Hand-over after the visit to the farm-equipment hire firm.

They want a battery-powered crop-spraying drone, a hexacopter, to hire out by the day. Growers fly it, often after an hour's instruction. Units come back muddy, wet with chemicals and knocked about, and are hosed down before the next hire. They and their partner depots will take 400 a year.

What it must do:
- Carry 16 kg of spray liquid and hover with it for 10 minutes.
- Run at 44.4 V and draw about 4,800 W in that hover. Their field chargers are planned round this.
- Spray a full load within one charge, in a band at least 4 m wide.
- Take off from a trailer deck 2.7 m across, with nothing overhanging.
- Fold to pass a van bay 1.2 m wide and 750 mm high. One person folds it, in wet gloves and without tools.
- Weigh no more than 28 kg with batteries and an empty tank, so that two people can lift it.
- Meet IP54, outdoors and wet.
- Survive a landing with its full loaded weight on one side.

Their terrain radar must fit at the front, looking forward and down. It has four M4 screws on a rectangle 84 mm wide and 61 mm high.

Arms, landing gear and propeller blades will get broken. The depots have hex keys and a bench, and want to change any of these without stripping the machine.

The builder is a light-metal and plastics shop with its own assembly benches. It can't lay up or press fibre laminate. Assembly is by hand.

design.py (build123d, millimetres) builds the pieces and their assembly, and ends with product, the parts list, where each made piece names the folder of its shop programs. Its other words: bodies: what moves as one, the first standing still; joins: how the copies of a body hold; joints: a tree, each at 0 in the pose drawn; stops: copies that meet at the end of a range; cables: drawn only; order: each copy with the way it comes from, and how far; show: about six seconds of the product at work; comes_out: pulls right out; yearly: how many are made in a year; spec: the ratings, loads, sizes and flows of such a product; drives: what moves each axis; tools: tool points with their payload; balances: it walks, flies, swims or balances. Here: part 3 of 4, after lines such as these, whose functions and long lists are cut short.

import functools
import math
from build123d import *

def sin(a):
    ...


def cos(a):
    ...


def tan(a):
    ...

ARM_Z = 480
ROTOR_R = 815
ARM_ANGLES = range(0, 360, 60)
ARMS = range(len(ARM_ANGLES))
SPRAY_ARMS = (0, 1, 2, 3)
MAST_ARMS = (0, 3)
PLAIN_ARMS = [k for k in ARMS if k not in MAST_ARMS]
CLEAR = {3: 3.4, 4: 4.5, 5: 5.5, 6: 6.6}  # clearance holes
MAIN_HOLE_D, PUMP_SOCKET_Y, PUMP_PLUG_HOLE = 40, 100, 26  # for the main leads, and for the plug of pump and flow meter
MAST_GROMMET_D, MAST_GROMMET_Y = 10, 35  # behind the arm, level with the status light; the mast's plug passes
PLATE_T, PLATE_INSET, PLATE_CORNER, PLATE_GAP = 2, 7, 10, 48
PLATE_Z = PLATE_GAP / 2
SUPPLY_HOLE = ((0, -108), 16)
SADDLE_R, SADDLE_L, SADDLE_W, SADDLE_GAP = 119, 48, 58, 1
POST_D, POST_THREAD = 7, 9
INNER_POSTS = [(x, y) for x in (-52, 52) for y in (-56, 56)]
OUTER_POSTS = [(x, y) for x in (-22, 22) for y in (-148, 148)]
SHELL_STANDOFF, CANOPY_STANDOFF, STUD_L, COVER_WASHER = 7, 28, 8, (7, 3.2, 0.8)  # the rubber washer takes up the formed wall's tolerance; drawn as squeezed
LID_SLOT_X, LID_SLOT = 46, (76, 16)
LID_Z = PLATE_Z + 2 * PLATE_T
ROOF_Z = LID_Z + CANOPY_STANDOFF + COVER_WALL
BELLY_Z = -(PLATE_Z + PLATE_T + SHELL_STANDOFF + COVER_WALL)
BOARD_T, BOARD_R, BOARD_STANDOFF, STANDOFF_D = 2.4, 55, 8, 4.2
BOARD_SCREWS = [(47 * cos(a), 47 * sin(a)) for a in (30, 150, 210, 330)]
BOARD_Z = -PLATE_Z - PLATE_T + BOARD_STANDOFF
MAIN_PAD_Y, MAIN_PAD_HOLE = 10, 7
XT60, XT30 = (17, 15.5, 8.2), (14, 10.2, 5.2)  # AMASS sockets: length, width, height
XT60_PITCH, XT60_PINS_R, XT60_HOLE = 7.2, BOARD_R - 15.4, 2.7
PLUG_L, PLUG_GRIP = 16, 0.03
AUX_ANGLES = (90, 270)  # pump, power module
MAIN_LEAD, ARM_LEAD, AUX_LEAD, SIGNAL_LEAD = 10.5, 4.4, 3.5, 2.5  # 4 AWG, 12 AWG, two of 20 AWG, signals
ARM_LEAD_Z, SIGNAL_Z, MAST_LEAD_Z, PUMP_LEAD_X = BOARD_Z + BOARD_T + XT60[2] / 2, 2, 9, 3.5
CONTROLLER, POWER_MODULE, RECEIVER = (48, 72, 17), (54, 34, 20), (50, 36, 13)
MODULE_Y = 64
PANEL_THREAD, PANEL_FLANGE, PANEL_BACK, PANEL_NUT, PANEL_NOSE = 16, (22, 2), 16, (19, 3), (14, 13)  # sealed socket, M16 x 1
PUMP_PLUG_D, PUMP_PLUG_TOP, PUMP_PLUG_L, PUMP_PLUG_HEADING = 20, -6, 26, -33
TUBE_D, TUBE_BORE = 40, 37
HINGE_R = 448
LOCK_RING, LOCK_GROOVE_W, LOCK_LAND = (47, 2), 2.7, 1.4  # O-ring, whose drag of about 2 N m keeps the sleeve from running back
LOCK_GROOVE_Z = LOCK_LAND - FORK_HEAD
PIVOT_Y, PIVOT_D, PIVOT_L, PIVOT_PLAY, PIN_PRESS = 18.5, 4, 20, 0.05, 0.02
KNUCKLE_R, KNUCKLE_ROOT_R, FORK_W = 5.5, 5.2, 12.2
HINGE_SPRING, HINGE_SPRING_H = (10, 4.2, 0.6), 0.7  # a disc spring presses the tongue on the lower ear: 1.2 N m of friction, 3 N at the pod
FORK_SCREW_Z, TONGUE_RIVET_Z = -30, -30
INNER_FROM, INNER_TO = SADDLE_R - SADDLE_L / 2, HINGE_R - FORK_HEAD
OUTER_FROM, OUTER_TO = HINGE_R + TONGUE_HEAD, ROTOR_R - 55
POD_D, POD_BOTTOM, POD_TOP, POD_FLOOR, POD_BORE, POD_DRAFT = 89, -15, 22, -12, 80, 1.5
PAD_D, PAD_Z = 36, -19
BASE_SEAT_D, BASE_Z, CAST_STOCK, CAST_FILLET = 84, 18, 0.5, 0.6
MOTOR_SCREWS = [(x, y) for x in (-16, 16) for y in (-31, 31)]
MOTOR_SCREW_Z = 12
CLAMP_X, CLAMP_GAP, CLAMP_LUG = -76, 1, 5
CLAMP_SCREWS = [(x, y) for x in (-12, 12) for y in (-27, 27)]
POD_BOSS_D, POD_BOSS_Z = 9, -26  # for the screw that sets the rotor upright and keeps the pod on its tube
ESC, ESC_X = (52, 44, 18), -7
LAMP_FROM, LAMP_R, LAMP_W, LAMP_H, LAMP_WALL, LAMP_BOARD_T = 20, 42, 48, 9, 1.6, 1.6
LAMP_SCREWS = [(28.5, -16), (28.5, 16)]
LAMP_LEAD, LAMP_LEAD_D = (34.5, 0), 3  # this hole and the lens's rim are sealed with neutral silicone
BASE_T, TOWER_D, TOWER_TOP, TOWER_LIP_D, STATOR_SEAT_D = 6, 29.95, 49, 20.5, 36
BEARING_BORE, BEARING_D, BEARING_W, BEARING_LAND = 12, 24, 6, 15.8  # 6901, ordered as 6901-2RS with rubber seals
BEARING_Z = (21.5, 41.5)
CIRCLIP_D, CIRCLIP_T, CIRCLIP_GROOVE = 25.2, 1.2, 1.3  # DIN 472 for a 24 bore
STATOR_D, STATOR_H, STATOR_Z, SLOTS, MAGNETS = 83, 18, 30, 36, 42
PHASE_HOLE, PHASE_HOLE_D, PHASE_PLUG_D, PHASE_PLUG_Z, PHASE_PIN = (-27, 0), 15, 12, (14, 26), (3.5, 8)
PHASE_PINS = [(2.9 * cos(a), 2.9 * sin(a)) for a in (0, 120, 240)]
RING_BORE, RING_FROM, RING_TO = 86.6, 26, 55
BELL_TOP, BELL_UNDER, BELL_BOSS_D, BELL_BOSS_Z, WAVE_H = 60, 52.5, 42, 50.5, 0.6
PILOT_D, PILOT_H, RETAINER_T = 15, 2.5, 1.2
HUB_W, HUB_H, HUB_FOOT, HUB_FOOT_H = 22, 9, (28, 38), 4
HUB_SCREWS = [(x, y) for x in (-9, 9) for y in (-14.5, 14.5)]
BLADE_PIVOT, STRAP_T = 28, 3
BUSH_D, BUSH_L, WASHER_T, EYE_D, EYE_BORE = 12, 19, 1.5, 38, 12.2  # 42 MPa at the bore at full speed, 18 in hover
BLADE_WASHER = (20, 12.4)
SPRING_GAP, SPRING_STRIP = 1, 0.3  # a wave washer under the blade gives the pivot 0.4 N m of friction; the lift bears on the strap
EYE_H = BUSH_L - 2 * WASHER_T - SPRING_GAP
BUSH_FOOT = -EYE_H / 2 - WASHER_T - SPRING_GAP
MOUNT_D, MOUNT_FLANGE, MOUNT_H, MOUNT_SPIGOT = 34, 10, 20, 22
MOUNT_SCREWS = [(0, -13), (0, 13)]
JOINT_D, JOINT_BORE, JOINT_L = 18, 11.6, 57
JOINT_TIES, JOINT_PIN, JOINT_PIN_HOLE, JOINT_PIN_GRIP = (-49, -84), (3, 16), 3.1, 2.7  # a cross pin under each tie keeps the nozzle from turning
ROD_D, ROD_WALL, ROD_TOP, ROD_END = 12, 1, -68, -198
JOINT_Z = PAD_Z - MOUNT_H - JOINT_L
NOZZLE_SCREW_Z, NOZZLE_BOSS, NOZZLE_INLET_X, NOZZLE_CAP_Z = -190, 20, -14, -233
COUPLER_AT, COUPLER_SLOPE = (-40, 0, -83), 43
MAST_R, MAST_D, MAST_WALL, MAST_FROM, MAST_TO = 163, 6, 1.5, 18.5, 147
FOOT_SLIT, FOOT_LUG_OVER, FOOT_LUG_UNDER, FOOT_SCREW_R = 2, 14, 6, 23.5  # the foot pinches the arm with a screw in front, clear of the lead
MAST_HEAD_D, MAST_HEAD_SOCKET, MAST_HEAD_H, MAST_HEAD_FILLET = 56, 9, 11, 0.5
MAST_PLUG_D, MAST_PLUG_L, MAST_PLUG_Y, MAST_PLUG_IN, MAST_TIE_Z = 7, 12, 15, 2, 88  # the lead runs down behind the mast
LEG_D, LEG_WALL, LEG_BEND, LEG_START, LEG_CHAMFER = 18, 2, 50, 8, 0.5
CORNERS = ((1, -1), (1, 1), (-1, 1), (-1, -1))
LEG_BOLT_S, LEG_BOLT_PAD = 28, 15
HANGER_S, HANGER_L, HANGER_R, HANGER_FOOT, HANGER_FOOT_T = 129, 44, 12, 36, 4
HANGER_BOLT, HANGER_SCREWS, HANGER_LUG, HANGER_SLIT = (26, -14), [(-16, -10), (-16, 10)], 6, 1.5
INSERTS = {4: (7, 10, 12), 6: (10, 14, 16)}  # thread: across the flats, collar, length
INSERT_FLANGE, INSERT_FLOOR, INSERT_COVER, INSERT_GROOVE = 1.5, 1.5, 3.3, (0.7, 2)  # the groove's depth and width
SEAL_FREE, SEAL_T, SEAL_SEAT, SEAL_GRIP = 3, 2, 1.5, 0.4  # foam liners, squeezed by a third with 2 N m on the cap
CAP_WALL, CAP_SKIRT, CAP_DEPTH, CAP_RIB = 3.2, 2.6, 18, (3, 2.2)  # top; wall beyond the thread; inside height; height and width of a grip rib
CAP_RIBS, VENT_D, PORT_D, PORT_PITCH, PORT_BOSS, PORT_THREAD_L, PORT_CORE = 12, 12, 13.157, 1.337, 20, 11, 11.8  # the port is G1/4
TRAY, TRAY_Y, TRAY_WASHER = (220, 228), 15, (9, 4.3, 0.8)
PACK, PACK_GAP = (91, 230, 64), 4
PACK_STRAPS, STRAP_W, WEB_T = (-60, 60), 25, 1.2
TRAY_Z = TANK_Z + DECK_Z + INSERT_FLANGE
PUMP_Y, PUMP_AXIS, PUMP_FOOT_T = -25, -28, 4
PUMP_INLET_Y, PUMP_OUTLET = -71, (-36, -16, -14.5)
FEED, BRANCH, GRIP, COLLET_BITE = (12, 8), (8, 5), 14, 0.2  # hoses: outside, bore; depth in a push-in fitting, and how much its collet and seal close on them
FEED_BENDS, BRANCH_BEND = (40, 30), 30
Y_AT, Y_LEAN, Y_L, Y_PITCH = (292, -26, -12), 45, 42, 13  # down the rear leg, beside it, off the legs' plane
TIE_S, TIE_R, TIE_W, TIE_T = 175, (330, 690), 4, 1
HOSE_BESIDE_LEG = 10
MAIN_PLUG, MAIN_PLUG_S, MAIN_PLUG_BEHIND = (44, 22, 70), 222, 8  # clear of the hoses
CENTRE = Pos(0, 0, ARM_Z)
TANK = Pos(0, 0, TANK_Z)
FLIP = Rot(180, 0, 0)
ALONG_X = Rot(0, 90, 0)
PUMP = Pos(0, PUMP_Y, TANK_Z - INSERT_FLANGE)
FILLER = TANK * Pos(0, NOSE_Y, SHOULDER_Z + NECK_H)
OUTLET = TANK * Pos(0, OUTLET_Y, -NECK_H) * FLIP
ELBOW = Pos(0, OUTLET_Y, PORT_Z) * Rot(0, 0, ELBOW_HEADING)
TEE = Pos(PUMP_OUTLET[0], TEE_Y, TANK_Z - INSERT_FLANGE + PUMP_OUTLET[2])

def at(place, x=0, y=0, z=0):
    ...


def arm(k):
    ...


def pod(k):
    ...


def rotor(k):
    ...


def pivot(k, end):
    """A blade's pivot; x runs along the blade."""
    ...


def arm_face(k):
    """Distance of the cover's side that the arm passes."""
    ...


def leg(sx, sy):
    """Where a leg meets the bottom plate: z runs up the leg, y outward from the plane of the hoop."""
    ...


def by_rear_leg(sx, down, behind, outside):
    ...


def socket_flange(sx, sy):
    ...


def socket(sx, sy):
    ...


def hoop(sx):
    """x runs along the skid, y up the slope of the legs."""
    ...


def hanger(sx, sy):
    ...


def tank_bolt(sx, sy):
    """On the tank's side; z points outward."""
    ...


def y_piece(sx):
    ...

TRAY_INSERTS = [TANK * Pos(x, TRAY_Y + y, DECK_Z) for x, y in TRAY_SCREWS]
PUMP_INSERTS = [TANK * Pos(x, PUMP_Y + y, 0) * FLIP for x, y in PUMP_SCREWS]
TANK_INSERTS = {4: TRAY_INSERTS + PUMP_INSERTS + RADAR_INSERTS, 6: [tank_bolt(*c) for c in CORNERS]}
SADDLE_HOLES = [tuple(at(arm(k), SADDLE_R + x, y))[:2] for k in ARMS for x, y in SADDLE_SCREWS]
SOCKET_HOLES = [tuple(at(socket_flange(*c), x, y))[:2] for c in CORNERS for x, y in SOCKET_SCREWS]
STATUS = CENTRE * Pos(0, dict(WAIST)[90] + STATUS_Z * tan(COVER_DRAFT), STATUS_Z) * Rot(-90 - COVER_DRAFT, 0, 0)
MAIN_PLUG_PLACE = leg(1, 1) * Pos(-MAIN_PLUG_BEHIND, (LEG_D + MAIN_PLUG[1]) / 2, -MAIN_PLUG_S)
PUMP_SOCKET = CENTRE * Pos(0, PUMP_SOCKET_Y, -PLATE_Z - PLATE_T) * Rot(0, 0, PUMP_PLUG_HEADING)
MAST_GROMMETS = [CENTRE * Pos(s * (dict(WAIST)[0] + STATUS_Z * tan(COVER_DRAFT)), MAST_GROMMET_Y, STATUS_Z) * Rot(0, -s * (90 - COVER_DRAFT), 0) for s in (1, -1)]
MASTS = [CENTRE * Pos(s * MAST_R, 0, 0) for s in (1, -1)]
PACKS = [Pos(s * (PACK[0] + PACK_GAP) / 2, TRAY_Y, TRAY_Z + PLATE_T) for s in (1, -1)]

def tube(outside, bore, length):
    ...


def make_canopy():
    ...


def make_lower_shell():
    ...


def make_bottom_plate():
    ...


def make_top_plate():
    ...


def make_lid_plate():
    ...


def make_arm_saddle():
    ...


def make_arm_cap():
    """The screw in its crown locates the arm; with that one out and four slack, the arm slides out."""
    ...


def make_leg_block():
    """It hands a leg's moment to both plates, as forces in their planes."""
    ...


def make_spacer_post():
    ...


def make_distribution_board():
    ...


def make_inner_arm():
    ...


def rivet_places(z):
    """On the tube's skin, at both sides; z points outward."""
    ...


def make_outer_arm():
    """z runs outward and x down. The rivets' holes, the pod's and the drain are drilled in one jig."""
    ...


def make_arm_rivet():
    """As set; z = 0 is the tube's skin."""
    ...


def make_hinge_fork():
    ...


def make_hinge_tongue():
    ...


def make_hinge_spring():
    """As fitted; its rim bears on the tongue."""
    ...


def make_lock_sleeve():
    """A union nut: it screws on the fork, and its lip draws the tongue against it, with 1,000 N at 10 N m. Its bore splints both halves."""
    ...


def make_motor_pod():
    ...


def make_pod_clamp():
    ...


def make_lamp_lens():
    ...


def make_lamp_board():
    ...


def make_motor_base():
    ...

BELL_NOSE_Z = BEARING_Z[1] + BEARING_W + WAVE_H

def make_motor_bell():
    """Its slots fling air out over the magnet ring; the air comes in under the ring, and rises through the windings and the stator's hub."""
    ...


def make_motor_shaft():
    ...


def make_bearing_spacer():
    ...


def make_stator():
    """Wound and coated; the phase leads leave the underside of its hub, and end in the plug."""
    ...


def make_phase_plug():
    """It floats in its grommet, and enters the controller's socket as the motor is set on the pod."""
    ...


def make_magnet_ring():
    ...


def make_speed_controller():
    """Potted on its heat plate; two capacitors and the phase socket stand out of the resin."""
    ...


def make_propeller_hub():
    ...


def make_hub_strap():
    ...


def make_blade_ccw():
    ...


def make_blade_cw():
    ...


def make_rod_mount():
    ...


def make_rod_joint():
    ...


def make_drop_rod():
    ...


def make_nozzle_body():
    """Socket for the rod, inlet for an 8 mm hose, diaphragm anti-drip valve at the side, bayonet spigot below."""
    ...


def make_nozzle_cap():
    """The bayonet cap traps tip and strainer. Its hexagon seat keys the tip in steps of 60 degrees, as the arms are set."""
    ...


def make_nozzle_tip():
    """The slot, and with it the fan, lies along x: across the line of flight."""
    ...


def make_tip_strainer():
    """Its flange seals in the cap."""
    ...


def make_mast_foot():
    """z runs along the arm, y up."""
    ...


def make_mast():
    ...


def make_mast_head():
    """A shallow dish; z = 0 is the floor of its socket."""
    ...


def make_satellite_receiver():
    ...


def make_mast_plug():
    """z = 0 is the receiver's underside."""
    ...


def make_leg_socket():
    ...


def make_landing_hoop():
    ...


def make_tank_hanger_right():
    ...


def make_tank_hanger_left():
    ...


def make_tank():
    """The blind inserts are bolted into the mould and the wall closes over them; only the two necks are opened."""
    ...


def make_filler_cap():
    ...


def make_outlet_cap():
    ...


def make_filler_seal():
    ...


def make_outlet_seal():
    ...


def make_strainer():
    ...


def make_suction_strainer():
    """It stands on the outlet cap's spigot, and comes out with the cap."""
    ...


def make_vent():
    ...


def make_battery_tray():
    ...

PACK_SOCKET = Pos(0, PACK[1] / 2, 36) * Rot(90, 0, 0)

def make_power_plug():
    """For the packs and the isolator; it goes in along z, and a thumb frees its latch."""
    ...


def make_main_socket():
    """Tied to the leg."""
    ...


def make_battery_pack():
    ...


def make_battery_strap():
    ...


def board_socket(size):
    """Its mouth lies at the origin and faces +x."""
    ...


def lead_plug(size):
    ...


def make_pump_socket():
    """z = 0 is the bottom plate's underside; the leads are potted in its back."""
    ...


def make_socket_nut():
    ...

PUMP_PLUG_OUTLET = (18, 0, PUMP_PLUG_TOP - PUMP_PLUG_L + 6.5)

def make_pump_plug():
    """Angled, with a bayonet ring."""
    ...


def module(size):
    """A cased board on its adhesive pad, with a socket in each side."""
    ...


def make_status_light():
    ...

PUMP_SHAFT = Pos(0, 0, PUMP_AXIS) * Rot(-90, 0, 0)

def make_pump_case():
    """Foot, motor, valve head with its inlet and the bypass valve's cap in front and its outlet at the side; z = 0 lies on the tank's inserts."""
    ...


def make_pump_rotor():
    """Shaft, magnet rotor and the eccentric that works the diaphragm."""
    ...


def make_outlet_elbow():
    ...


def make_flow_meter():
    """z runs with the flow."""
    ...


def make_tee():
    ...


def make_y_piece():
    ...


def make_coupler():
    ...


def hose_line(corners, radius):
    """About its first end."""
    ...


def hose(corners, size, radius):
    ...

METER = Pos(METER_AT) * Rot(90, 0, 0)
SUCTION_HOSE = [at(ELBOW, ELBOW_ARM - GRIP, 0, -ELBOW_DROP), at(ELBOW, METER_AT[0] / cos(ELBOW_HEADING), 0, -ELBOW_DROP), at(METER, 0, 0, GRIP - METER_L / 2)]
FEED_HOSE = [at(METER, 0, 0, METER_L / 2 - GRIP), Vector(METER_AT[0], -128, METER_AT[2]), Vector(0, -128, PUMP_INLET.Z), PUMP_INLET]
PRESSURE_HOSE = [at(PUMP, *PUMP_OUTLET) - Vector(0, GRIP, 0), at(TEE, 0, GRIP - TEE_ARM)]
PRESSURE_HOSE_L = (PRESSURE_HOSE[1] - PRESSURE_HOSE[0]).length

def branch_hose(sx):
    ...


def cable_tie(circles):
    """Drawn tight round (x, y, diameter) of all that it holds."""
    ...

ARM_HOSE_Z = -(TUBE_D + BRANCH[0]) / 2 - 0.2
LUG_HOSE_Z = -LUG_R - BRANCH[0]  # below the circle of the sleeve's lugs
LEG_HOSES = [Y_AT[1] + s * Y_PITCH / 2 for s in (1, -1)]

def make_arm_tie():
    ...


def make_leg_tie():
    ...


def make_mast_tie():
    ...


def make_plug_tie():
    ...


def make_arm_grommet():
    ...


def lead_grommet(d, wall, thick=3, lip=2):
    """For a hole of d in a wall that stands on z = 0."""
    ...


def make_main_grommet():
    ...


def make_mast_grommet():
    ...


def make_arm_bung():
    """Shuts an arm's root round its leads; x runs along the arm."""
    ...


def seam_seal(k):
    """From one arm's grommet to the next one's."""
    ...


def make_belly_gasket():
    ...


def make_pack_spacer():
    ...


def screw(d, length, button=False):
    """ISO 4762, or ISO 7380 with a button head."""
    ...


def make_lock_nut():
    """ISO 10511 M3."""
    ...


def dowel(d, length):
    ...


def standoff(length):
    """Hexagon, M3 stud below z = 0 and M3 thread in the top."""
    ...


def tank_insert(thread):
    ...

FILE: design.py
def make_blade_spring():
    """A wave washer of three waves, as fitted."""
    outside, bore = BLADE_WASHER
    crest = SPRING_GAP - SPRING_STRIP
    with BuildPart() as spring:
        for wave in range(0, 360, 120):
            for angle, z in ((0, 0), (20, 0), (60, crest), (80, crest), (120, 0)):
                with BuildSketch(Plane.XZ.rotated((0, 0, wave + angle))):
                    with Locations(((outside + bore) / 4, z + SPRING_STRIP / 2)):
                        Rectangle((outside - bore) / 2 + 2, SPRING_STRIP)
            loft(ruled=True)
        add(tube(outside, bore, SPRING_GAP), mode=Mode.INTERSECT)
    return spring.part


def make_lock_ring():
    bore, cord = LOCK_RING
    with BuildPart() as part:
        Torus((bore + cord) / 2, cord / 2)
    return part.part


def make_circlip():
    with BuildPart() as part:
        add(tube(CIRCLIP_D, 20.6, CIRCLIP_T))
        Box(CIRCLIP_D, 5, 4, align=(Align.MIN, Align.CENTER, Align.CENTER), mode=Mode.SUBTRACT)
    return part.part


# ---------------------------------------------------------------- assembly
ENDS = (0, 1)
SIDES = (1, -1)
BOARD = CENTRE * Pos(0, 0, BOARD_Z + BOARD_T)
LID_TOP = CENTRE * Pos(0, 0, LID_Z)
MAST_HEAD = Pos(0, 0, MAST_TO)
MAST_RECEIVER = MAST_HEAD * Pos(0, 0, MAST_HEAD_H - 3)
FILLER_CAP = FILLER * Pos(0, 0, SEAL_T)
OUTLET_CAP = OUTLET * Pos(0, 0, SEAL_T)
PLUG_TIES = (15, 29)

if __name__ == "__main__":
    saddle, arm_cap, post = make_arm_saddle(), make_arm_cap(), make_spacer_post()
    arm_bung, leg_block, side_seam_seal, end_seam_seal = make_arm_bung(), make_leg_block(), seam_seal(0), seam_seal(1)
    inner_arm, outer_arm, fork, tongue, sleeve = make_inner_arm(), make_outer_arm(), make_hinge_fork(), make_hinge_tongue(), make_lock_sleeve()
    hinge_pin, arm_grommet, phase_grommet = dowel(PIVOT_D, PIVOT_L), make_arm_grommet(), lead_grommet(PHASE_HOLE_D, BASE_T, 1.5, 1)
    hinge_spring, lock_ring, arm_rivet, phase_plug = make_hinge_spring(), make_lock_ring(), make_arm_rivet(), make_phase_plug()
    nozzle_tip, tip_strainer, rod_pin = make_nozzle_tip(), make_tip_strainer(), dowel(*JOINT_PIN)
    mast_plug, mast_tie, mast_grommet = make_mast_plug(), make_mast_tie(), make_mast_grommet()
    motor_pod, pod_clamp, esc, lens, lamp_board = make_motor_pod(), make_pod_clamp(), make_speed_controller(), make_lamp_lens(), make_lamp_board()
    base, bell, shaft, spacer, stator, ring, circlip = make_motor_base(), make_motor_bell(), make_motor_shaft(), make_bearing_spacer(), make_stator(), make_magnet_ring(), make_circlip()
    outer_ring, inner_ring = tube(BEARING_D, BEARING_LAND + 0.6, BEARING_W), tube(BEARING_LAND, BEARING_BORE, BEARING_W)
    wave_spring, retainer = tube(BEARING_LAND, BEARING_BORE + 0.3, WAVE_H), tube(15, 5.3, RETAINER_T)
    hub, strap, bush, blade_washer = make_propeller_hub(), make_hub_strap(), tube(BUSH_D, 5.2, BUSH_L), tube(*BLADE_WASHER, WASHER_T)
    blade_ccw, blade_cw, blade_spring = make_blade_ccw(), make_blade_cw(), make_blade_spring()
    mount, rod_joint, rod, nozzle, nozzle_cap, coupler, arm_tie = make_rod_mount(), make_rod_joint(), make_drop_rod(), make_nozzle_body(), make_nozzle_cap(), make_coupler(), make_arm_tie()
    foot, mast, mast_head, receiver = make_mast_foot(), make_mast(), make_mast_head(), make_satellite_receiver()
    leg_socket, landing_hoop, hanger_right, hanger_left = make_leg_socket(), make_landing_hoop(), make_tank_hanger_right(), make_tank_hanger_left()
    insert_m4, insert_m6, pack, power_plug, pack_strap = tank_insert(4), tank_insert(6), make_battery_pack(), make_power_plug(), make_battery_strap()
    y_fitting, leg_tie, plug_tie, cover_washer = make_y_piece(), make_leg_tie(), make_plug_tie(), tube(*COVER_WASHER)
    xt60_socket, xt60_plug, xt30_socket, xt30_plug = board_socket(XT60), lead_plug(XT60), board_socket(XT30), lead_plug(XT30)
    board_standoff, shell_standoff, canopy_spacer = tube(STANDOFF_D, 3, BOARD_STANDOFF), standoff(SHELL_STANDOFF), tube(POST_D, CLEAR[3], CANOPY_STANDOFF)
    m3x6, m3x10, m3x16, m4x8, m4x12, m4x14 = screw(3, 6), screw(3, 10), screw(3, 16), screw(4, 8), screw(4, 12), screw(4, 14)
    lock_nut, rod_tie, tray_washer = make_lock_nut(), cable_tie([(0, 0, JOINT_D)]), tube(*TRAY_WASHER)
    m3x20, m3x25, m3x40, m4x30, m4x35, m4x60, m5x30, m6x16 = screw(3, 20), screw(3, 25), screw(3, 40), screw(4, 30), screw(4, 35), screw(4, 60), screw(5, 30), screw(6, 16)
    button_m3x6, button_m3x14, button_m4x6, button_m5x10 = screw(3, 6, True), screw(3, 14, True), screw(4, 6, True), screw(5, 10, True)
    under, over = -PLATE_Z - PLATE_T, PLATE_Z + PLATE_T

    assembly = Compound(children=[
        CENTRE * Pos(0, 0, under) * make_bottom_plate(),  # Bottom plate-1
        CENTRE * Pos(0, 0, PLATE_Z) * make_top_plate(),  # Top plate-1
        CENTRE * Pos(0, 0, over) * make_lid_plate(),  # Lid plate-1
        CENTRE * make_canopy(),  # Canopy-1
        CENTRE * make_lower_shell(),  # Lower shell-1
        *[arm(k) * Pos(SADDLE_R, 0, 0) * saddle for k in ARMS],  # Arm saddle
        *[arm(k) * Pos(SADDLE_R, 0, 0) * FLIP * arm_cap for k in ARMS],  # Arm cap
        *[arm(k) * Pos(SADDLE_R, 0, over) * m4x8 for k in ARMS],  # Locating screw, thread lock
        *[CENTRE * Pos(x, y, under) * FLIP * m4x12 for x, y in SADDLE_HOLES],  # Saddle screw, thread lock
        *[CENTRE * Pos(x, y, over) * m4x35 for x, y in SADDLE_HOLES],  # Cap screw, thread lock
        *[CENTRE * Pos(x, y, -PLATE_Z) * post for x, y in INNER_POSTS + OUTER_POSTS],  # Spacer post
        *[CENTRE * Pos(x, y, over) * m3x10 for x, y in OUTER_POSTS],  # Post screw, thread lock
        *[CENTRE * Pos(x, y, under) * FLIP * shell_standoff for x, y in INNER_POSTS + OUTER_POSTS],  # Shell standoff
        *[CENTRE * Pos(x, y, BELLY_Z) * FLIP * cover_washer for x, y in INNER_POSTS + OUTER_POSTS],  # Shell washer
        *[CENTRE * Pos(x, y, BELLY_Z - COVER_WASHER[2]) * FLIP * button_m3x6 for x, y in INNER_POSTS + OUTER_POSTS],  # Shell screw, nylon patch
        *[LID_TOP * Pos(x, y) * canopy_spacer for x, y in INNER_POSTS],  # Canopy spacer
        *[CENTRE * Pos(x, y, ROOF_Z) * cover_washer for x, y in INNER_POSTS],  # Canopy washer
        *[CENTRE * Pos(x, y, ROOF_Z + COVER_WASHER[2]) * m3x40 for x, y in INNER_POSTS],  # Canopy screw, nylon patch
        CENTRE * Pos(0, 0, under) * make_main_grommet(),  # Main grommet-1
        PUMP_SOCKET * make_pump_socket(),  # Pump socket-1
        PUMP_SOCKET * make_socket_nut(),  # Socket nut-1
        PUMP_SOCKET * make_pump_plug(),  # Pump plug-1
        *[place * mast_grommet for place in MAST_GROMMETS],  # Mast grommet
        CENTRE * Pos(0, 0, under) * make_belly_gasket(),  # Belly gasket-1
        *[CENTRE * Rot(0, 0, a) * Rot(turn, 0, 0) * side_seam_seal for a in (0, 180) for turn in (0, 180)],  # Side seam seal
        *[CENTRE * Rot(0, 0, a) * end_seam_seal for a in (0, 180)],  # End seam seal
        *[arm(k) * Pos(INNER_FROM, 0, 0) * arm_bung for k in ARMS],  # Arm bung
        CENTRE * Pos(*SUPPLY_HOLE[0], PLATE_Z) * lead_grommet(SUPPLY_HOLE[1], PLATE_T),  # Supply grommet-1
        STATUS * make_status_light(),  # Status light-1
        *[CENTRE * Pos(x, y, under) * board_standoff for x, y in BOARD_SCREWS],  # Board standoff
        CENTRE * Pos(0, 0, BOARD_Z) * make_distribution_board(),  # Distribution board-1
        *[BOARD * Pos(x, y) * m3x6 for x, y in BOARD_SCREWS],  # Board screw, thread lock
        *[BOARD * Rot(0, 0, a) * Pos(BOARD_R, 0) * xt60_socket for a in ARM_ANGLES],  # Arm socket
        *[BOARD * Rot(0, 0, a) * Pos(BOARD_R, 0) * xt60_plug for a in ARM_ANGLES],  # Arm plug
        *[BOARD * Rot(0, 0, a) * Pos(BOARD_R, 0) * xt30_socket for a in AUX_ANGLES],  # Auxiliary socket
        *[BOARD * Rot(0, 0, a) * Pos(BOARD_R, 0) * xt30_plug for a in AUX_ANGLES],  # Auxiliary plug
        LID_TOP * module(CONTROLLER),  # Flight controller-1
        LID_TOP * Pos(0, -MODULE_Y) * module(POWER_MODULE),  # Power module-1
        LID_TOP * Pos(0, MODULE_Y) * module(RECEIVER),  # Radio receiver-1
        *[arm(k) * Pos(INNER_FROM, 0, 0) * inner_arm for k in ARMS],  # Inner arm
        *[arm(k) * Pos(arm_face(k), 0, 0) * ALONG_X * arm_grommet for k in ARMS],  # Arm grommet
        *[arm(k) * Pos(HINGE_R, 0, 0) * ALONG_X * fork for k in ARMS],  # Hinge fork
        *[arm(k) * Pos(HINGE_R + FORK_SCREW_Z, s * TUBE_D / 2, 0) * Rot(-90 * s, 0, 0) * button_m4x6 for k in ARMS for s in SIDES],  # Fork screw, thread lock
        *[arm(k) * Pos(HINGE_R, PIVOT_Y, -PIVOT_L / 2) * hinge_pin for k in ARMS],  # Hinge pin
        *[arm(k) * Pos(HINGE_R, 0, 0) * Rot(0, -90, 0) * tongue for k in ARMS],  # Hinge tongue
        *[arm(k) * Pos(HINGE_R, PIVOT_Y, FORK_W / 2 - HINGE_SPRING_H) * hinge_spring for k in ARMS],  # Hinge spring
        *[arm(k) * Pos(HINGE_R + LOCK_GROOVE_Z + LOCK_GROOVE_W / 2, 0, 0) * ALONG_X * lock_ring for k in ARMS],  # Lock O-ring
        *[arm(k) * Pos(HINGE_R, 0, 0) * ALONG_X * place * arm_rivet for k in ARMS for place in rivet_places(-TONGUE_RIVET_Z)],  # Arm rivet
        *[arm(k) * Pos(INNER_TO, 0, 0) * ALONG_X * sleeve for k in ARMS],  # Lock sleeve
        *[arm(k) * Pos(OUTER_FROM, 0, 0) * ALONG_X * outer_arm for k in ARMS],  # Outer arm
        *[pod(k) * motor_pod for k in ARMS],  # Motor pod
        *[pod(k) * Pos(CLAMP_X, 0, 0) * pod_clamp for k in ARMS],  # Pod clamp
        *[pod(k) * Pos(CLAMP_X + x, y, CLAMP_GAP + CLAMP_LUG) * m4x14 for k in ARMS for x, y in CLAMP_SCREWS],  # Clamp screw, thread lock
        *[pod(k) * Pos(CLAMP_X, 0, POD_BOSS_Z) * FLIP * m4x8 for k in ARMS],  # Pod locating screw, thread lock
        *[pod(k) * Pos(ESC_X, 0, POD_FLOOR) * esc for k in ARMS],  # Speed controller
        *[pod(k) * Pos(0, 0, POD_BOTTOM) * FLIP * lamp_board for k in ARMS],  # Lamp board
        *[pod(k) * Pos(0, 0, POD_BOTTOM) * lens for k in ARMS],  # Lamp lens
        *[pod(k) * Pos(x, y, POD_BOTTOM - LAMP_H) * FLIP * button_m3x14 for k in ARMS for x, y in LAMP_SCREWS],  # Lamp screw, nylon patch
        *[pod(k) * base for k in ARMS],  # Motor base
        *[pod(k) * Pos(x, y, MOTOR_SCREW_Z) * FLIP * m4x12 for k in ARMS for x, y in MOTOR_SCREWS],  # Motor screw, thread lock
        *[pod(k) * Pos(*PHASE_HOLE, BASE_Z) * phase_grommet for k in ARMS],  # Phase grommet
        *[pod(k) * Pos(PHASE_HOLE) * phase_plug for k in ARMS],  # Phase plug
        *[pod(k) * Pos(0, 0, STATOR_Z) * stator for k in ARMS],  # Stator
        *[pod(k) * Pos(0, 0, z) * outer_ring for k in ARMS for z in BEARING_Z],  # Bearing outer ring
        *[pod(k) * Pos(0, 0, z) * inner_ring for k in ARMS for z in BEARING_Z],  # Bearing inner ring
        *[pod(k) * Pos(0, 0, BEARING_Z[0] + BEARING_W) * spacer for k in ARMS],  # Bearing spacer
        *[pod(k) * Pos(0, 0, BEARING_Z[0] - CIRCLIP_T) * circlip for k in ARMS],  # Circlip
        *[rotor(k) * bell for k in ARMS],  # Motor bell
        *[rotor(k) * Pos(0, 0, RING_FROM) * ring for k in ARMS],  # Magnet ring
        *[rotor(k) * shaft for k in ARMS],  # Motor shaft
        *[rotor(k) * Pos(0, 0, BELL_NOSE_Z - WAVE_H) * wave_spring for k in ARMS],  # Wave washer
        *[rotor(k) * Pos(0, 0, BEARING_Z[0] - RETAINER_T) * retainer for k in ARMS],  # Retaining washer
        *[rotor(k) * Pos(0, 0, BEARING_Z[0] - RETAINER_T) * FLIP * button_m5x10 for k in ARMS],  # Retaining screw, thread lock
        *[rotor(k) * Pos(0, 0, BELL_TOP) * hub for k in ARMS],  # Propeller hub
        *[rotor(k) * Pos(x, y, BELL_TOP + HUB_FOOT_H) * m3x10 for k in ARMS for x, y in HUB_SCREWS],  # Hub screw, thread lock
        *[rotor(k) * Pos(0, 0, BELL_TOP + HUB_H + BUSH_L) * strap for k in ARMS],  # Hub strap
        *[pivot(k, e) * Pos(0, 0, BUSH_FOOT) * bush for k in ARMS for e in ENDS],  # Blade bush
        *[pivot(k, e) * Pos(0, 0, z) * blade_washer for k in ARMS for z in (BUSH_FOOT + SPRING_GAP, EYE_H / 2) for e in ENDS],  # Blade washer
        *[pivot(k, e) * Pos(0, 0, BUSH_FOOT) * blade_spring for k in ARMS for e in ENDS],  # Blade spring
        *[pivot(k, e) * Pos(0, 0, BUSH_FOOT + BUSH_L + STRAP_T) * m5x30 for k in ARMS for e in ENDS],  # Blade bolt, thread lock
        *[pivot(k, e) * blade_ccw for k in ARMS[0::2] for e in ENDS],  # Blade CCW
        *[pivot(k, e) * blade_cw for k in ARMS[1::2] for e in ENDS],  # Blade CW
        *[pod(k) * Pos(0, 0, PAD_Z) * mount for k in SPRAY_ARMS],  # Rod mount
        *[pod(k) * Pos(x, y, PAD_Z - MOUNT_FLANGE) * FLIP * m3x16 for k in SPRAY_ARMS for x, y in MOUNT_SCREWS],  # Mount screw, thread lock
        *[pod(k) * Pos(0, 0, JOINT_Z) * rod_joint for k in SPRAY_ARMS],  # Rod joint
        *[pod(k) * Pos(0, 0, ROD_END) * rod for k in SPRAY_ARMS],  # Drop rod
        *[pod(k) * nozzle for k in SPRAY_ARMS],  # Nozzle body

        *[pod(k) * Pos(0, 0, NOZZLE_CAP_Z) * nozzle_cap for k in SPRAY_ARMS],  # Nozzle cap
        *[Pos(at(pod(k), 0, 0, NOZZLE_CAP_Z)) * nozzle_tip for k in SPRAY_ARMS],  # Nozzle tip
        *[pod(k) * Pos(0, 0, NOZZLE_CAP_Z) * tip_strainer for k in SPRAY_ARMS],  # Tip strainer
        *[pod(k) * Pos(0, JOINT_PIN[1] / 2, z) * Rot(90, 0, 0) * rod_pin for k in SPRAY_ARMS for z in JOINT_TIES],  # Rod pin
        *[pod(k) * Pos(0, NOZZLE_BOSS / 2, NOZZLE_SCREW_Z) * Rot(-90, 0, 0) * m3x25 for k in SPRAY_ARMS],  # Nozzle screw
        *[pod(k) * Pos(0, -NOZZLE_BOSS / 2, NOZZLE_SCREW_Z) * Rot(90, 0, 0) * lock_nut for k in SPRAY_ARMS],  # Nozzle lock nut
        *[pod(k) * Pos(0, 0, z) * rod_tie for k in SPRAY_ARMS for z in JOINT_TIES],  # Rod tie
        *[pod(k) * Pos(COUPLER_AT) * Rot(0, 90 + COUPLER_SLOPE, 0) * coupler for k in SPRAY_ARMS],  # Hose coupler
        *[arm(k) * Pos(r, 0, 0) * ALONG_X * arm_tie for k in SPRAY_ARMS for r in TIE_R],  # Arm tie
        *[place * Rot(90, -90, 0) * foot for place in MASTS],  # Mast foot
        *[place * Pos(0, -FOOT_SCREW_R, FOOT_LUG_OVER) * m3x20 for place in MASTS],  # Foot screw, thread lock
        *[arm(k) * Pos(MAST_R, 0, MAST_FROM) * mast for k in MAST_ARMS],  # Mast
        *[place * MAST_HEAD * mast_head for place in MASTS],  # Mast head
        *[place * MAST_RECEIVER * receiver for place in MASTS],  # Satellite receiver
        *[place * MAST_RECEIVER * Pos(0, MAST_PLUG_Y) * mast_plug for place in MASTS],  # Mast plug
        *[place * Pos(0, 0, MAST_TIE_Z) * mast_tie for place in MASTS],  # Mast tie
        *[hoop(sx) * landing_hoop for sx in SIDES],  # Landing hoop
        *[socket(*c) * leg_socket for c in CORNERS],  # Leg socket
        *[socket_flange(*c) * Pos(0, 0, -under) * leg_block for c in CORNERS],  # Leg block
        *[CENTRE * Pos(x, y, over) * m4x60 for x, y in SOCKET_HOLES],  # Socket screw, thread lock
        *[socket(*c) * Pos(0, LEG_BOLT_PAD, -LEG_BOLT_S) * Rot(-90, 0, 0) * m4x30 for c in CORNERS],  # Leg bolt, thread lock
        *[hanger(*c) * hanger_left for c in CORNERS[0::2]],  # Tank hanger left
        *[hanger(*c) * hanger_right for c in CORNERS[1::2]],  # Tank hanger right
        *[hanger(sx, sy) * Pos(sx * sy * x, HANGER_LUG, z) * Rot(-90, 0, 0) * m4x12 for sx, sy in CORNERS for x, z in HANGER_SCREWS],  # Hanger screw, thread lock
        *[tank_bolt(*c) * Pos(0, 0, INSERT_FLANGE + HANGER_FOOT_T) * m6x16 for c in CORNERS],  # Tank bolt, thread lock
        TANK * make_tank(),  # Tank-1
        *[place * insert_m4 for place in TANK_INSERTS[4]],  # Insert M4
        *[place * insert_m6 for place in TANK_INSERTS[6]],  # Insert M6
        FILLER * make_strainer(),  # Strainer-1
        FILLER_CAP * make_filler_cap(),  # Filler cap-1
        FILLER_CAP * Pos(0, 0, -SEAL_FREE) * make_filler_seal(),  # Filler seal-1
        FILLER_CAP * Pos(0, 0, CAP_WALL) * make_vent(),  # Vent-1
        OUTLET_CAP * make_outlet_cap(),  # Outlet cap-1
        OUTLET_CAP * Pos(0, 0, -SEAL_FREE) * make_outlet_seal(),  # Outlet seal-1
        OUTLET_CAP * make_suction_strainer(),  # Suction strainer-1
        Pos(0, TRAY_Y, TRAY_Z) * make_battery_tray(),  # Battery tray-1
        *[place * Pos(0, 0, INSERT_FLANGE + PLATE_T) * tray_washer for place in TRAY_INSERTS],  # Tray washer
        *[place * Pos(0, 0, INSERT_FLANGE + PLATE_T + TRAY_WASHER[2]) * m4x12 for place in TRAY_INSERTS],  # Tray screw, thread lock
        *[place * pack for place in PACKS],  # Battery pack
        Pos(0, TRAY_Y, TRAY_Z + PLATE_T + PACK[2] / 2) * make_pack_spacer(),  # Pack spacer-1
        *[place * PACK_SOCKET * power_plug for place in PACKS],  # Pack plug
        *[Pos(0, TRAY_Y + y, TRAY_Z + PLATE_T) * pack_strap for y in PACK_STRAPS],  # Battery strap
        MAIN_PLUG_PLACE * make_main_socket(),  # Main socket-1
        MAIN_PLUG_PLACE * power_plug,  # Main plug-1
        *[leg(1, 1) * Pos(0, 0, s - MAIN_PLUG_S) * plug_tie for s in PLUG_TIES],  # Plug tie
        PUMP * make_pump_case(),  # Pump case-1
        PUMP * PUMP_SHAFT * make_pump_rotor(),  # Pump rotor-1
        *[place * Pos(0, 0, INSERT_FLANGE + PUMP_FOOT_T) * m4x12 for place in PUMP_INSERTS],  # Pump screw, thread lock
        ELBOW * make_outlet_elbow(),  # Outlet elbow-1
        METER * make_flow_meter(),  # Flow meter-1
        TEE * make_tee(),  # Tee-1
        *[y_piece(sx) * y_fitting for sx in SIDES],  # Y fitting
        Pos(SUCTION_HOSE[0]) * hose(SUCTION_HOSE, FEED, FEED_BENDS[0]),  # Suction hose-1
        Pos(FEED_HOSE[0]) * hose(FEED_HOSE, FEED, FEED_BENDS[1]),  # Feed hose-1
        Pos(PRESSURE_HOSE[0]) * Rot(-90, 0, 0) * tube(*BRANCH, PRESSURE_HOSE_L),  # Pressure hose-1
        Pos(branch_hose(1)[0]) * hose(branch_hose(1), BRANCH, BRANCH_BEND),  # Right branch hose-1
        Pos(branch_hose(-1)[0]) * hose(branch_hose(-1), BRANCH, BRANCH_BEND),  # Left branch hose-1
        *[leg(sx, 1) * Pos(0, 0, -TIE_S) * Rot(0, 90 - 90 * sx, 0) * leg_tie for sx in SIDES],  # Leg tie
    ])


# ---------------------------------------------------------------- cables and hoses
def run(body, corners, d):
    """Points and directions along straight runs whose corners are rounded to a little over three diameters."""
    corners = [Vector(c) for c in corners]
    ways = [(b - a).normalized() for a, b in zip(corners, corners[1:])]
    points = [(corners[0], ways[0])]
    for corner, before, after in zip(corners[1:], ways, ways[1:]):
        reach = max((3 * d + 1) * tan(before.get_angle(after) / 2), 2 * d)
        points += [(corner - before * reach, before), (corner + after * reach, after)]
    return [[body, [round(v, 2) for v in p], [round(v, 4) for v in w]] for p, w in points + [(corners[-1], ways[-1])]]


def cable(d, finish, corners, body="frame", then=()):
    """then: further points, on another body."""
    return {"d": d, "finish": finish, "through": run(body, corners, d) + list(then)}


SLACK_FROM, SLACK_L, SLACK_R, SLACK_QUARTERS = 520, 225, 11, 10


def slack_run(k, y, z, d):
    """Along the outer arm in a loose spiral, which pays out the 40 mm that folding takes."""
    def spiral(q):
        r = SLACK_R * sin(45 * min(q, SLACK_QUARTERS - q, 2)) ** 2
        return at(arm(k), SLACK_FROM + SLACK_L * q / SLACK_QUARTERS, y + r * cos(90 * q), z + 2 * r / SLACK_R + r * sin(90 * q))

    body = f"arm {k + 1}"
    start, end = run(body, on(arm(k), (HINGE_R + 30, y, z), (ROTOR_R + ESC_X - ESC[0] / 2, y, z)), d)
    coils = [[body, [round(v, 2) for v in spiral(q)], [round(v, 4) for v in (spiral(q + 0.01) - spiral(q - 0.01)).normalized()]] for q in range(SLACK_QUARTERS + 1)]
    return [start, *coils, end]


def on(place, *points):
    return [at(place, *p) for p in points]


def from_controller(x, y, down_to):
    """Out of the flight controller's side and down through the lid's slot."""
    return on(CENTRE, (x * (CONTROLLER[0] / 2 - 1), y, LID_Z + 8), (x * LID_SLOT_X, y, LID_Z + 8), (x * LID_SLOT_X, y, down_to))


RED, BLACK, GREY, CLEAR_HOSE = "red rubber", "black rubber", "grey plastic", "clear"
POLES = ((RED, 1), (BLACK, -1))


def arm_cables(k):
    body, a = f"arm {k + 1}", ARM_ANGLES[k]
    power = [cable(ARM_LEAD, colour, on(arm(k), (BOARD_R + PLUG_L, y, ARM_LEAD_Z), (260, y, ARM_LEAD_Z), (350, y, -4), (HINGE_R - 30, y, -4)), then=slack_run(k, y, -4, ARM_LEAD))
             for colour, s in POLES for y in [s * XT60_PITCH / 2]]
    signal = cable(SIGNAL_LEAD, GREY, from_controller(math.copysign(1, cos(a)), 28 * sin(a), SIGNAL_Z) + on(arm(k), *[(80, 0, SIGNAL_Z)] * (k in PLAIN_ARMS), (HINGE_R - 30, 0, SIGNAL_Z)),
                   then=slack_run(k, 0, SIGNAL_Z, SIGNAL_LEAD))
    phases = [cable(3, BLACK, on(pod(k) * Pos(PHASE_HOLE), (x, y, PHASE_PLUG_Z[1]), (x, y, STATOR_Z)), body) for x, y in PHASE_PINS]
    lamp = [cable(1.3, colour, on(pod(k), (ESC_X + ESC[0] / 2, y, -3), (LAMP_LEAD[0], y, -3), (LAMP_LEAD[0], y, POD_BOTTOM - LAMP_BOARD_T)), body) for colour, s in POLES for y in [s * 0.7]]
    return [*power, signal, *phases, *lamp]


def mast_cable(i):
    """Out between the plates, through the lower shell, and up behind the mast to the receiver's plug."""
    side, on_mast, y = SIDES[i], (MAST_D + SIGNAL_LEAD) / 2 + 0.2, MAST_GROMMET_Y
    inside = from_controller(side, 31, MAST_LEAD_Z) + on(CENTRE, (side * 85, y, MAST_LEAD_Z)) + on(MAST_GROMMETS[i], (0, 0, 25), (0, 0, -14))
    return cable(SIGNAL_LEAD, BLACK, inside + on(MASTS[i], (0, y, 35), (0, on_mast, 70), (0, on_mast, 106), (0, MAST_PLUG_Y, 128)) + on(MASTS[i] * MAST_RECEIVER, (0, MAST_PLUG_Y, -MAST_PLUG_L)))


def spray_hose(k):
    sx, to_side = math.copysign(1, cos(ARM_ANGLES[k])), k in MAST_ARMS
    beside = LEG_HOSES[to_side]
    port = y_piece(sx) * Pos(-sx * (beside - Y_AT[1]), 0, 0)
    up_leg = on(port, (0, 0, Y_L / 2 - GRIP), (0, 0, (HOSE_BESIDE_LEG - Y_AT[2]) / sin(Y_LEAN)))
    across = [by_rear_leg(sx, 62, beside, HOSE_BESIDE_LEG), Vector(sx * 170, 20, 440)] if to_side else [by_rear_leg(sx, 92, beside, HOSE_BESIDE_LEG), by_rear_leg(sx, 50, 22, 26)]
    x, _, z = COUPLER_AT
    outer = on(arm(k), (HINGE_R + 60, 0, LUG_HOSE_Z), (560, 0, ARM_HOSE_Z)) + on(pod(k), (x - (ARM_HOSE_Z - z) / tan(COUPLER_SLOPE), 0, ARM_HOSE_Z),
                                                                           (NOZZLE_INLET_X, 0, z - (NOZZLE_INLET_X - x) * tan(COUPLER_SLOPE)), (NOZZLE_INLET_X, 0, ROD_END - 2))
    return cable(BRANCH[0], CLEAR_HOSE, up_leg + across + on(arm(k), (240, 0, ARM_HOSE_Z), (355, 0, ARM_HOSE_Z), (HINGE_R - 50, 0, LUG_HOSE_Z)), then=run(f"arm {k + 1}", outer, BRANCH[0]))


def battery_cables():
    half, level, pitch, over_packs, bend = MAIN_PLUG[2] / 2, (LEG_D + MAIN_PLUG[1]) / 2, MAIN_PAD_Y, 420, 3.5 * MAIN_LEAD
    terminal = lambda pack, pole, out=0: at(PACKS[pack] * PACK_SOCKET, pitch * pole, 0, -half - out)
    by_plug = lambda down, behind, out=0: by_rear_leg(1, down, MAIN_PLUG_BEHIND + behind, level + out)
    to_board = [cable(MAIN_LEAD, colour, [(0, s * pitch, ARM_Z + BOARD_Z), (0, s * pitch, over_packs), (142, s * pitch, over_packs), by_plug(155, pitch * s, 3), by_plug(MAIN_PLUG_S - half, pitch * s)])
                for colour, s in POLES]
    to_packs = [cable(MAIN_LEAD, colour, [by_plug(MAIN_PLUG_S + half, pitch * s), by_plug(low, pitch * s), by_plug(low, 2 * (bend + pitch) - pitch * s),
                                          terminal(s < 0, s, bend + 2 * pitch * (1 - s)), terminal(s < 0, s)]) for colour, s in POLES for low in [MAIN_PLUG_S + half + bend + pitch * (1 - s)]]
    return [*to_board, *to_packs, cable(MAIN_LEAD, BLACK, [terminal(0, -1), terminal(0, -1, bend), terminal(1, 1, bend), terminal(1, 1)])]


def body_cables():
    plug_z, back = BOARD_Z + BOARD_T + XT30[2] / 2, PANEL_BACK - PLATE_Z
    round_tank = lambda s, y: on(PUMP_SOCKET * Pos(PUMP_PLUG_OUTLET), (0, s * PUMP_LEAD_X, 0)) + [(105, y, at(PUMP_SOCKET, *PUMP_PLUG_OUTLET).Z), (182, y, 226), (141, y - 25, 157)]
    to_socket = lambda s: on(CENTRE, (s * PUMP_LEAD_X, PUMP_SOCKET_Y, 14), (s * PUMP_LEAD_X, PUMP_SOCKET_Y, back))
    pump = lambda dy: on(PUMP, (70, dy, PUMP_OUTLET[2]), (43, dy, PUMP_OUTLET[2]))
    meter = METER * Rot(0, 0, 30)
    return [cable(AUX_LEAD, BLACK, on(CENTRE, (0, BOARD_R + PLUG_L, plug_z), (0, PUMP_SOCKET_Y - PANEL_THREAD / 2, plug_z))),
            cable(SIGNAL_LEAD, GREY, from_controller(1, 11, 14) + to_socket(1)), cable(SIGNAL_LEAD, RED, from_controller(-1, 16, 14) + to_socket(-1)),
            cable(AUX_LEAD, BLACK, round_tank(1, 36) + pump(-24)), cable(SIGNAL_LEAD, GREY, round_tank(0, 31) + pump(-30)),
            cable(SIGNAL_LEAD, RED, round_tank(-1, 26) + on(meter, (30, 0, 0), (15, 0, 0))),
            cable(AUX_LEAD, BLACK, on(CENTRE, (0, -BOARD_R - PLUG_L, plug_z), (*SUPPLY_HOLE[0], plug_z), (*SUPPLY_HOLE[0], LID_Z + 10), (0, -MODULE_Y - POWER_MODULE[1] / 2, LID_Z + 10))),
            cable(SIGNAL_LEAD, GREY, on(LID_TOP, (0, POWER_MODULE[1] / 2 - MODULE_Y, 8), (0, -CONTROLLER[1] / 2, 8))),
            cable(SIGNAL_LEAD, GREY, on(LID_TOP, (0, MODULE_Y - RECEIVER[1] / 2, 7), (0, CONTROLLER[1] / 2, 7))),
            cable(SIGNAL_LEAD, GREY, from_controller(-1, 9, 8) + on(CENTRE, (-16, 96, 8)) + on(STATUS, (0, 0, -34), (0, 0, -14)))]


# ---------------------------------------------------------------- product
def made(name, material, finish, **more):
    return {name: {"folder": name.lower().replace(" ", "_"), "material": material, "finish": finish, **more}}


def unit(name, bought, finish, grams, material=None, **more):
    return {name: {"bought": bought, "finish": finish, "grams": grams, **({"material": material} if material else {}), **more}}


def standard(bought, *names):
    return {name: {"bought": bought, "finish": "stainless steel"} for name in names}


def thread(male, d, pitch, start, end):
    return {"male": male, "d": d, "pitch": pitch, "from": list(start), "to": list(end)}


def standoff_threads(length):
    return [thread(True, 3, 0.5, (0, 0, 0), (0, 0, -STUD_L)), thread(False, 3, 0.5, (0, 0, length), (0, 0, length - 5.5))]


def insert_threads(d, pitch):
    return [thread(False, d, pitch, (0, 0, INSERT_FLANGE), (0, 0, INSERT_FLANGE + INSERT_FLOOR - INSERTS[d][2]))]


def cut_hose(name, size, length, grams):
    return unit(name, f"polyurethane hose {size[0]} x {size[1]}, 10 bar, cut to {round(length)}", "clear", grams, "TPU")


def copies(name, k, each=1):
    """The copies of a piece that belong to unit k."""
    return [f"{name}-{k * each + i + 1}" for i in range(each)]


def one(name, k):
    return f"{name}-{k + 1}"


def blades(k):
    return copies("Blade CW" if k % 2 else "Blade CCW", k // 2, 2)


def hanger_copy(i):
    return one("Tank hanger right" if i % 2 else "Tank hanger left", i // 2)


def put(names, come_from=None, travel=None, **more):
    names = [names] if isinstance(names, str) else names
    return {"put": names, **({"from": [round(v, 5) for v in come_from], "travel": travel} if come_from else {}), **more}


ABOVE, BELOW = (0, 0, 1), (0, 0, -1)
ALU, HARD_ALU, CAST_ALU = "aluminium 6061-T6", "aluminium 7075-T6", "aluminium A380"
DARK, DARK_PAINT = "#34333a anodised aluminium", "#34333a paint"
DARK_PLASTIC, BLACK_PLASTIC, MILKY = "#3d3c45 plastic", "#26262a plastic", "#efede6 plastic"
MOTOR = "frameless outrunner motor 8318, 36 slots, 42 poles, 100 rpm/V, 44.4 V, 3000 W peak"
PUMP_UNIT = "diaphragm pump with brushless motor, driver and check valves, 48 V 60 W, 5 L/min, with a bypass valve that opens at 5 bar"
POWER_CONTACTS = "latching, sealed to IP67, with 12 mm contacts for 4 AWG, 250 A lasting and 450 A for 30 s"
MAIN_CONNECTOR = f"two-pole anti-spark connector, {POWER_CONTACTS}, with 5.6 ohm precharge resistor"
PUMP_CONNECTOR = "keyed 8-pole panel connector M16, sealed to IP67, 5 A, with angled bayonet plug"
CARBON_TUBE = f"roll-wrapped carbon fibre tube {TUBE_D} x {TUBE_BORE} with an outer glass ply"
SEAM_SEAL = "H-profile rubber edge seal 4 x 6 for 2 mm panels, cut to length"
SEALING_WASHER = "rubber sealing washer M3, 3.2 x 7 x 1"

PIECES = {
    **made("Bottom plate", ALU, DARK), **made("Top plate", ALU, DARK), **made("Lid plate", ALU, DARK), **made("Battery tray", "aluminium 5052-H32", DARK), **made("Leg block", ALU, DARK),
    **made("Canopy", "ASA", DARK_PLASTIC), **made("Lower shell", "ASA", DARK_PLASTIC),
    **made("Arm saddle", ALU, DARK), **made("Arm cap", ALU, DARK), **made("Spacer post", ALU, "#a01828 anodised aluminium"),
    **made("Distribution board", "FR4", "green plastic"), **made("Lamp board", "FR4", "white plastic"),
    **made("Hinge tongue", ALU, DARK), **made("Hinge fork", ALU, DARK), **made("Lock sleeve", ALU, DARK),
    **made("Motor pod", CAST_ALU, DARK_PAINT), **made("Pod clamp", ALU, DARK), **made("Lamp lens", "PC", "#35d977 plastic"),
    **made("Motor base", ALU, DARK), **made("Motor bell", ALU, DARK), **made("Bearing spacer", ALU, "aluminium"), **made("Motor shaft", "stainless steel 303", "stainless steel"),
    **made("Propeller hub", HARD_ALU, DARK), **made("Hub strap", HARD_ALU, DARK), **made("Blade CCW", "PA6-GF30", BLACK_PLASTIC), **made("Blade CW", "PA6-GF30", BLACK_PLASTIC),
    **made("Rod mount", "acetal (POM)", BLACK_PLASTIC), **made("Rod joint", "silicone", "black rubber"), **made("Drop rod", ALU, DARK),
    **made("Mast foot", ALU, DARK), **made("Mast", HARD_ALU, DARK), **made("Mast head", "ASA", BLACK_PLASTIC),
    **made("Landing hoop", ALU, DARK), **made("Leg socket", CAST_ALU, DARK_PAINT), **made("Tank hanger left", ALU, DARK), **made("Tank hanger right", ALU, DARK),
    **made("Tank", "HDPE", MILKY), **made("Filler seal", "foam", "white rubber"), **made("Outlet seal", "foam", "white rubber"),  # closed-cell polyethylene
    **unit("Filler cap", "tank cap with buttress thread S85 x 6 and a 12 mm hole for a breather", BLACK_PLASTIC, 36, "PP"),
    **unit("Outlet cap", "tank cap with buttress thread S60 x 6, G1/4 port and strainer spigot", BLACK_PLASTIC, 26, "PP",
           threads=[thread(False, PORT_D, PORT_PITCH, (0, 0, CAP_WALL + PORT_BOSS), (0, 0, CAP_WALL + PORT_BOSS - PORT_THREAD_L))]),
    **unit("Inner arm", f"{CARBON_TUBE}, cut to {INNER_TO - INNER_FROM:g} and drilled", DARK_PLASTIC, 93, "carbon fibre"),
    **unit("Outer arm", f"{CARBON_TUBE}, cut to {OUTER_TO - OUTER_FROM:g} and drilled", DARK_PLASTIC, 83, "carbon fibre"),
    **unit("Arm rivet", "sealed countersunk blind rivet 3.2 x 8, stainless", "stainless steel", 0.5, "stainless steel 304", set=True),
    **unit("Hinge spring", "disc spring 10 x 4.2 x 0.6, 0.85 free, 400 N at 0.7", "stainless steel", 0.3, "stainless spring steel 301"),
    "Lock O-ring": {"bought": "ORING 47x2", "material": "rubber EPDM"},
    **unit("Phase plug", "three-pole motor plug with 3.5 mm contacts, 60 A", BLACK_PLASTIC, 5),
    **unit("Stator", MOTOR, "copper", 430), **unit("Magnet ring", MOTOR, DARK_PAINT, 115, "steel"),
    **unit("Speed controller", "sensorless field-oriented speed controller, potted, 12S 44.4 V 80 A, with phase socket and 12 V lamp output", BLACK_PLASTIC, 85),
    **unit("Battery pack", "lithium polymer pack 6S 22.2 V 22 Ah 488 Wh 25 C with protection board, slow 250 A fuse link, thermistor and 250 A socket", BLACK_PLASTIC, 3050),
    **unit("Pack plug", f"two-pole battery plug, {POWER_CONTACTS}", BLACK_PLASTIC, 45),
    **unit("Main socket", MAIN_CONNECTOR, BLACK_PLASTIC, 45), **unit("Main plug", MAIN_CONNECTOR, BLACK_PLASTIC, 45),
    **unit("Pump socket", PUMP_CONNECTOR, BLACK_PLASTIC, 9, threads=[thread(True, PANEL_THREAD, 1, (0, 0, PUMP_PLUG_TOP), (0, 0, PLATE_T))]), **unit("Pump plug", PUMP_CONNECTOR, BLACK_PLASTIC, 12),
    **unit("Socket nut", "panel nut M16 x 1", BLACK_PLASTIC, 1, "PA6", threads=[thread(False, PANEL_THREAD, 1, (0, 0, -PANEL_NUT[1]), (0, 0, 0))]),
    **unit("Mast plug", "keyed 6-pole miniature round plug, sealed", BLACK_PLASTIC, 2),
    **unit("Arm socket", "XT60PW-F board socket, 60 A", "yellow plastic", 4), **unit("Arm plug", "XT60-M plug, 60 A", "yellow plastic", 4),
    **unit("Auxiliary socket", "XT30PW-F board socket, 15 A", "yellow plastic", 2), **unit("Auxiliary plug", "XT30U-M plug, 15 A", "yellow plastic", 2),
    **unit("Flight controller", "flight controller with gyroscopes, accelerometers and barometer, 5 V 5 W, on an adhesive foam pad", BLACK_PLASTIC, 87),
    **unit("Power module", "power module, 11 to 54 V in, 5 V 3 A out, on an adhesive pad", BLACK_PLASTIC, 41),
    **unit("Radio receiver", "2.4 GHz radio receiver with antenna, 5 V 1 W, on an adhesive pad", BLACK_PLASTIC, 17),
    **unit("Satellite receiver", "GNSS receiver with antenna and compass, sealed, 5 V 0.3 W", BLACK_PLASTIC, 24),
    **unit("Status light", "snap-in panel status LED with USB port, sealed, 5 V 0.5 W", "#35d977 plastic", 8),
    **unit("Pump case", PUMP_UNIT, BLACK_PLASTIC, 310), **unit("Pump rotor", PUMP_UNIT, "stainless steel", 80, "stainless steel 304"),
    **unit("Flow meter", "turbine flow meter with Hall sensor, 0.3 to 6 L/min, 5 V, push-in ports for 12 mm hose", BLACK_PLASTIC, 35, "acetal (POM)"),
    **unit("Nozzle body", "spray nozzle body with 0.5 bar anti-drip valve, for a bayonet cap", BLACK_PLASTIC, 32, "acetal (POM)"),
    **unit("Nozzle cap", "bayonet nozzle cap with a hexagon seat", "#dc2338 plastic", 11, "acetal (POM)"),
    **unit("Nozzle tip", "flat-fan tip 110-01 with hexagon shank, 0.39 L/min at 3 bar", "#dc2338 plastic", 1, "acetal (POM)"),
    **unit("Tip strainer", "tip strainer with 100 mesh (0.15 mm) stainless gauze and a sealing flange", "white plastic", 1, "PP"),
    **unit("Outlet elbow", "push-in swivel elbow, G1/4 to 12 mm hose", BLACK_PLASTIC, 18, "acetal (POM)", threads=[thread(True, PORT_D, PORT_PITCH, (0, 0, 0), (0, 0, 9))]),
    **unit("Tee", "push-in tee for 8 mm hose", BLACK_PLASTIC, 9, "acetal (POM)"), **unit("Y fitting", "push-in Y for 8 mm hose", BLACK_PLASTIC, 10, "acetal (POM)"),
    **unit("Hose coupler", "push-in coupler for 8 mm hose", BLACK_PLASTIC, 5, "acetal (POM)"),
    **cut_hose("Suction hose", FEED, hose_line(SUCTION_HOSE, FEED_BENDS[0]).length, 9), **cut_hose("Feed hose", FEED, hose_line(FEED_HOSE, FEED_BENDS[1]).length, 12),
    **cut_hose("Pressure hose", BRANCH, PRESSURE_HOSE_L, 4),
    **cut_hose("Right branch hose", BRANCH, hose_line(branch_hose(1), BRANCH_BEND).length, 11), **cut_hose("Left branch hose", BRANCH, hose_line(branch_hose(-1), BRANCH_BEND).length, 8),
    **unit("Strainer", "filler basket strainer for a 68 mm neck, with 30 mesh (0.6 mm) stainless gauze", "white plastic", 13, "PP"), **unit("Vent", "snap-in breather valve 12 mm", BLACK_PLASTIC, 2, "PP"),
    **unit("Suction strainer", "suction strainer 30 x 40, with 80 mesh (0.18 mm) stainless gauze", "white plastic", 5, "PP"),
    **unit("Insert M4", "blind hexagon mould-in insert M4 with collar, stainless", "stainless steel", 3, "stainless steel 316", threads=insert_threads(4, 0.7)),
    **unit("Insert M6", "blind hexagon mould-in insert M6 with collar, stainless", "stainless steel", 8, "stainless steel 316", threads=insert_threads(6, 1)),
    **unit("Battery strap", "rubber-faced hook-and-loop strap 25 x 700 with buckle", "#55555c plastic", 14, "fabric"),
    **unit("Arm tie", "cable tie 4 x 200", BLACK_PLASTIC, 1, "PA6", flexible=True), **unit("Leg tie", "cable tie 4 x 200", BLACK_PLASTIC, 1, "PA6", flexible=True),
    **unit("Plug tie", "cable tie 4 x 200", BLACK_PLASTIC, 1, "PA6", flexible=True), **unit("Rod tie", "cable tie 4 x 200", BLACK_PLASTIC, 1, "PA6", flexible=True),
    **unit("Mast tie", "cable tie 4 x 200", BLACK_PLASTIC, 1, "PA6", flexible=True),
    **unit("Arm grommet", "flanged rubber grommet 39 x 45", "black rubber", 7, "rubber EPDM"),
    **unit("Main grommet", "blind rubber grommet 40, pierced for its leads", "black rubber", 6, "rubber EPDM"), **unit("Mast grommet", "split rubber grommet 10 for a 2.5 mm lead", "black rubber", 1, "rubber EPDM"),
    **unit("Arm bung", "split sponge rubber duct plug for a 37 bore, pierced for its leads", "black rubber", 4, "rubber EPDM"),
    **unit("Side seam seal", SEAM_SEAL, "black rubber", 2.5, "rubber EPDM"), **unit("End seam seal", SEAM_SEAL, "black rubber", 2.5, "rubber EPDM"),
    **unit("Belly gasket", "self-adhesive closed-cell EPDM foam tape 6 x 10, cut to 1020", "black rubber", 8, "foam"),
    **unit("Supply grommet", "rubber grommet 10 x 16", "black rubber", 1.5, "rubber EPDM"), **unit("Phase grommet", "silicone grommet 12 x 15", "black rubber", 0.7, "silicone"),
    **unit("Pack spacer", "self-adhesive foam pad 200 x 52 x 4", "black rubber", 3, "foam"),
    **unit("Shell standoff", "hexagon standoff M3 x 7, male-female, stainless", "stainless steel", 2, "stainless steel 303", threads=standoff_threads(SHELL_STANDOFF)),
    **unit("Canopy spacer", "spacer sleeve 7 x 3.4 x 28, aluminium", "aluminium", 2.2, ALU),
    **unit("Circlip", "internal circlip DIN 472 24 x 1.2", "stainless steel", 1.5, "stainless spring steel 301", flexible=True),
    **unit("Wave washer", "wave spring washer 12.3 x 15.8, 1.2 free, 40 N at 0.6", "stainless steel", 0.2, "stainless spring steel 301", flexible=True),
    **unit("Retaining washer", "washer ISO 7093 M5, 5.3 x 15 x 1.2", "stainless steel", 1.5, "stainless steel 304"),
    **unit("Hinge pin", "hardened dowel pin ISO 8734 4 m6 x 20, stainless", "stainless steel", 2, "stainless steel 420"),
    **unit("Blade bush", "spacer sleeve 12 x 5.2 x 19, hard anodised aluminium", "aluminium", 4.9, HARD_ALU),
    **unit("Shell washer", SEALING_WASHER, "black rubber", 0.05, "rubber EPDM"), **unit("Canopy washer", SEALING_WASHER, "black rubber", 0.05, "rubber EPDM"),
    **unit("Blade spring", "wave spring washer 12.4 x 20 x 0.3, 1.4 free, 100 N at 1.0", "stainless steel", 0.55, "stainless spring steel 301", flexible=True),
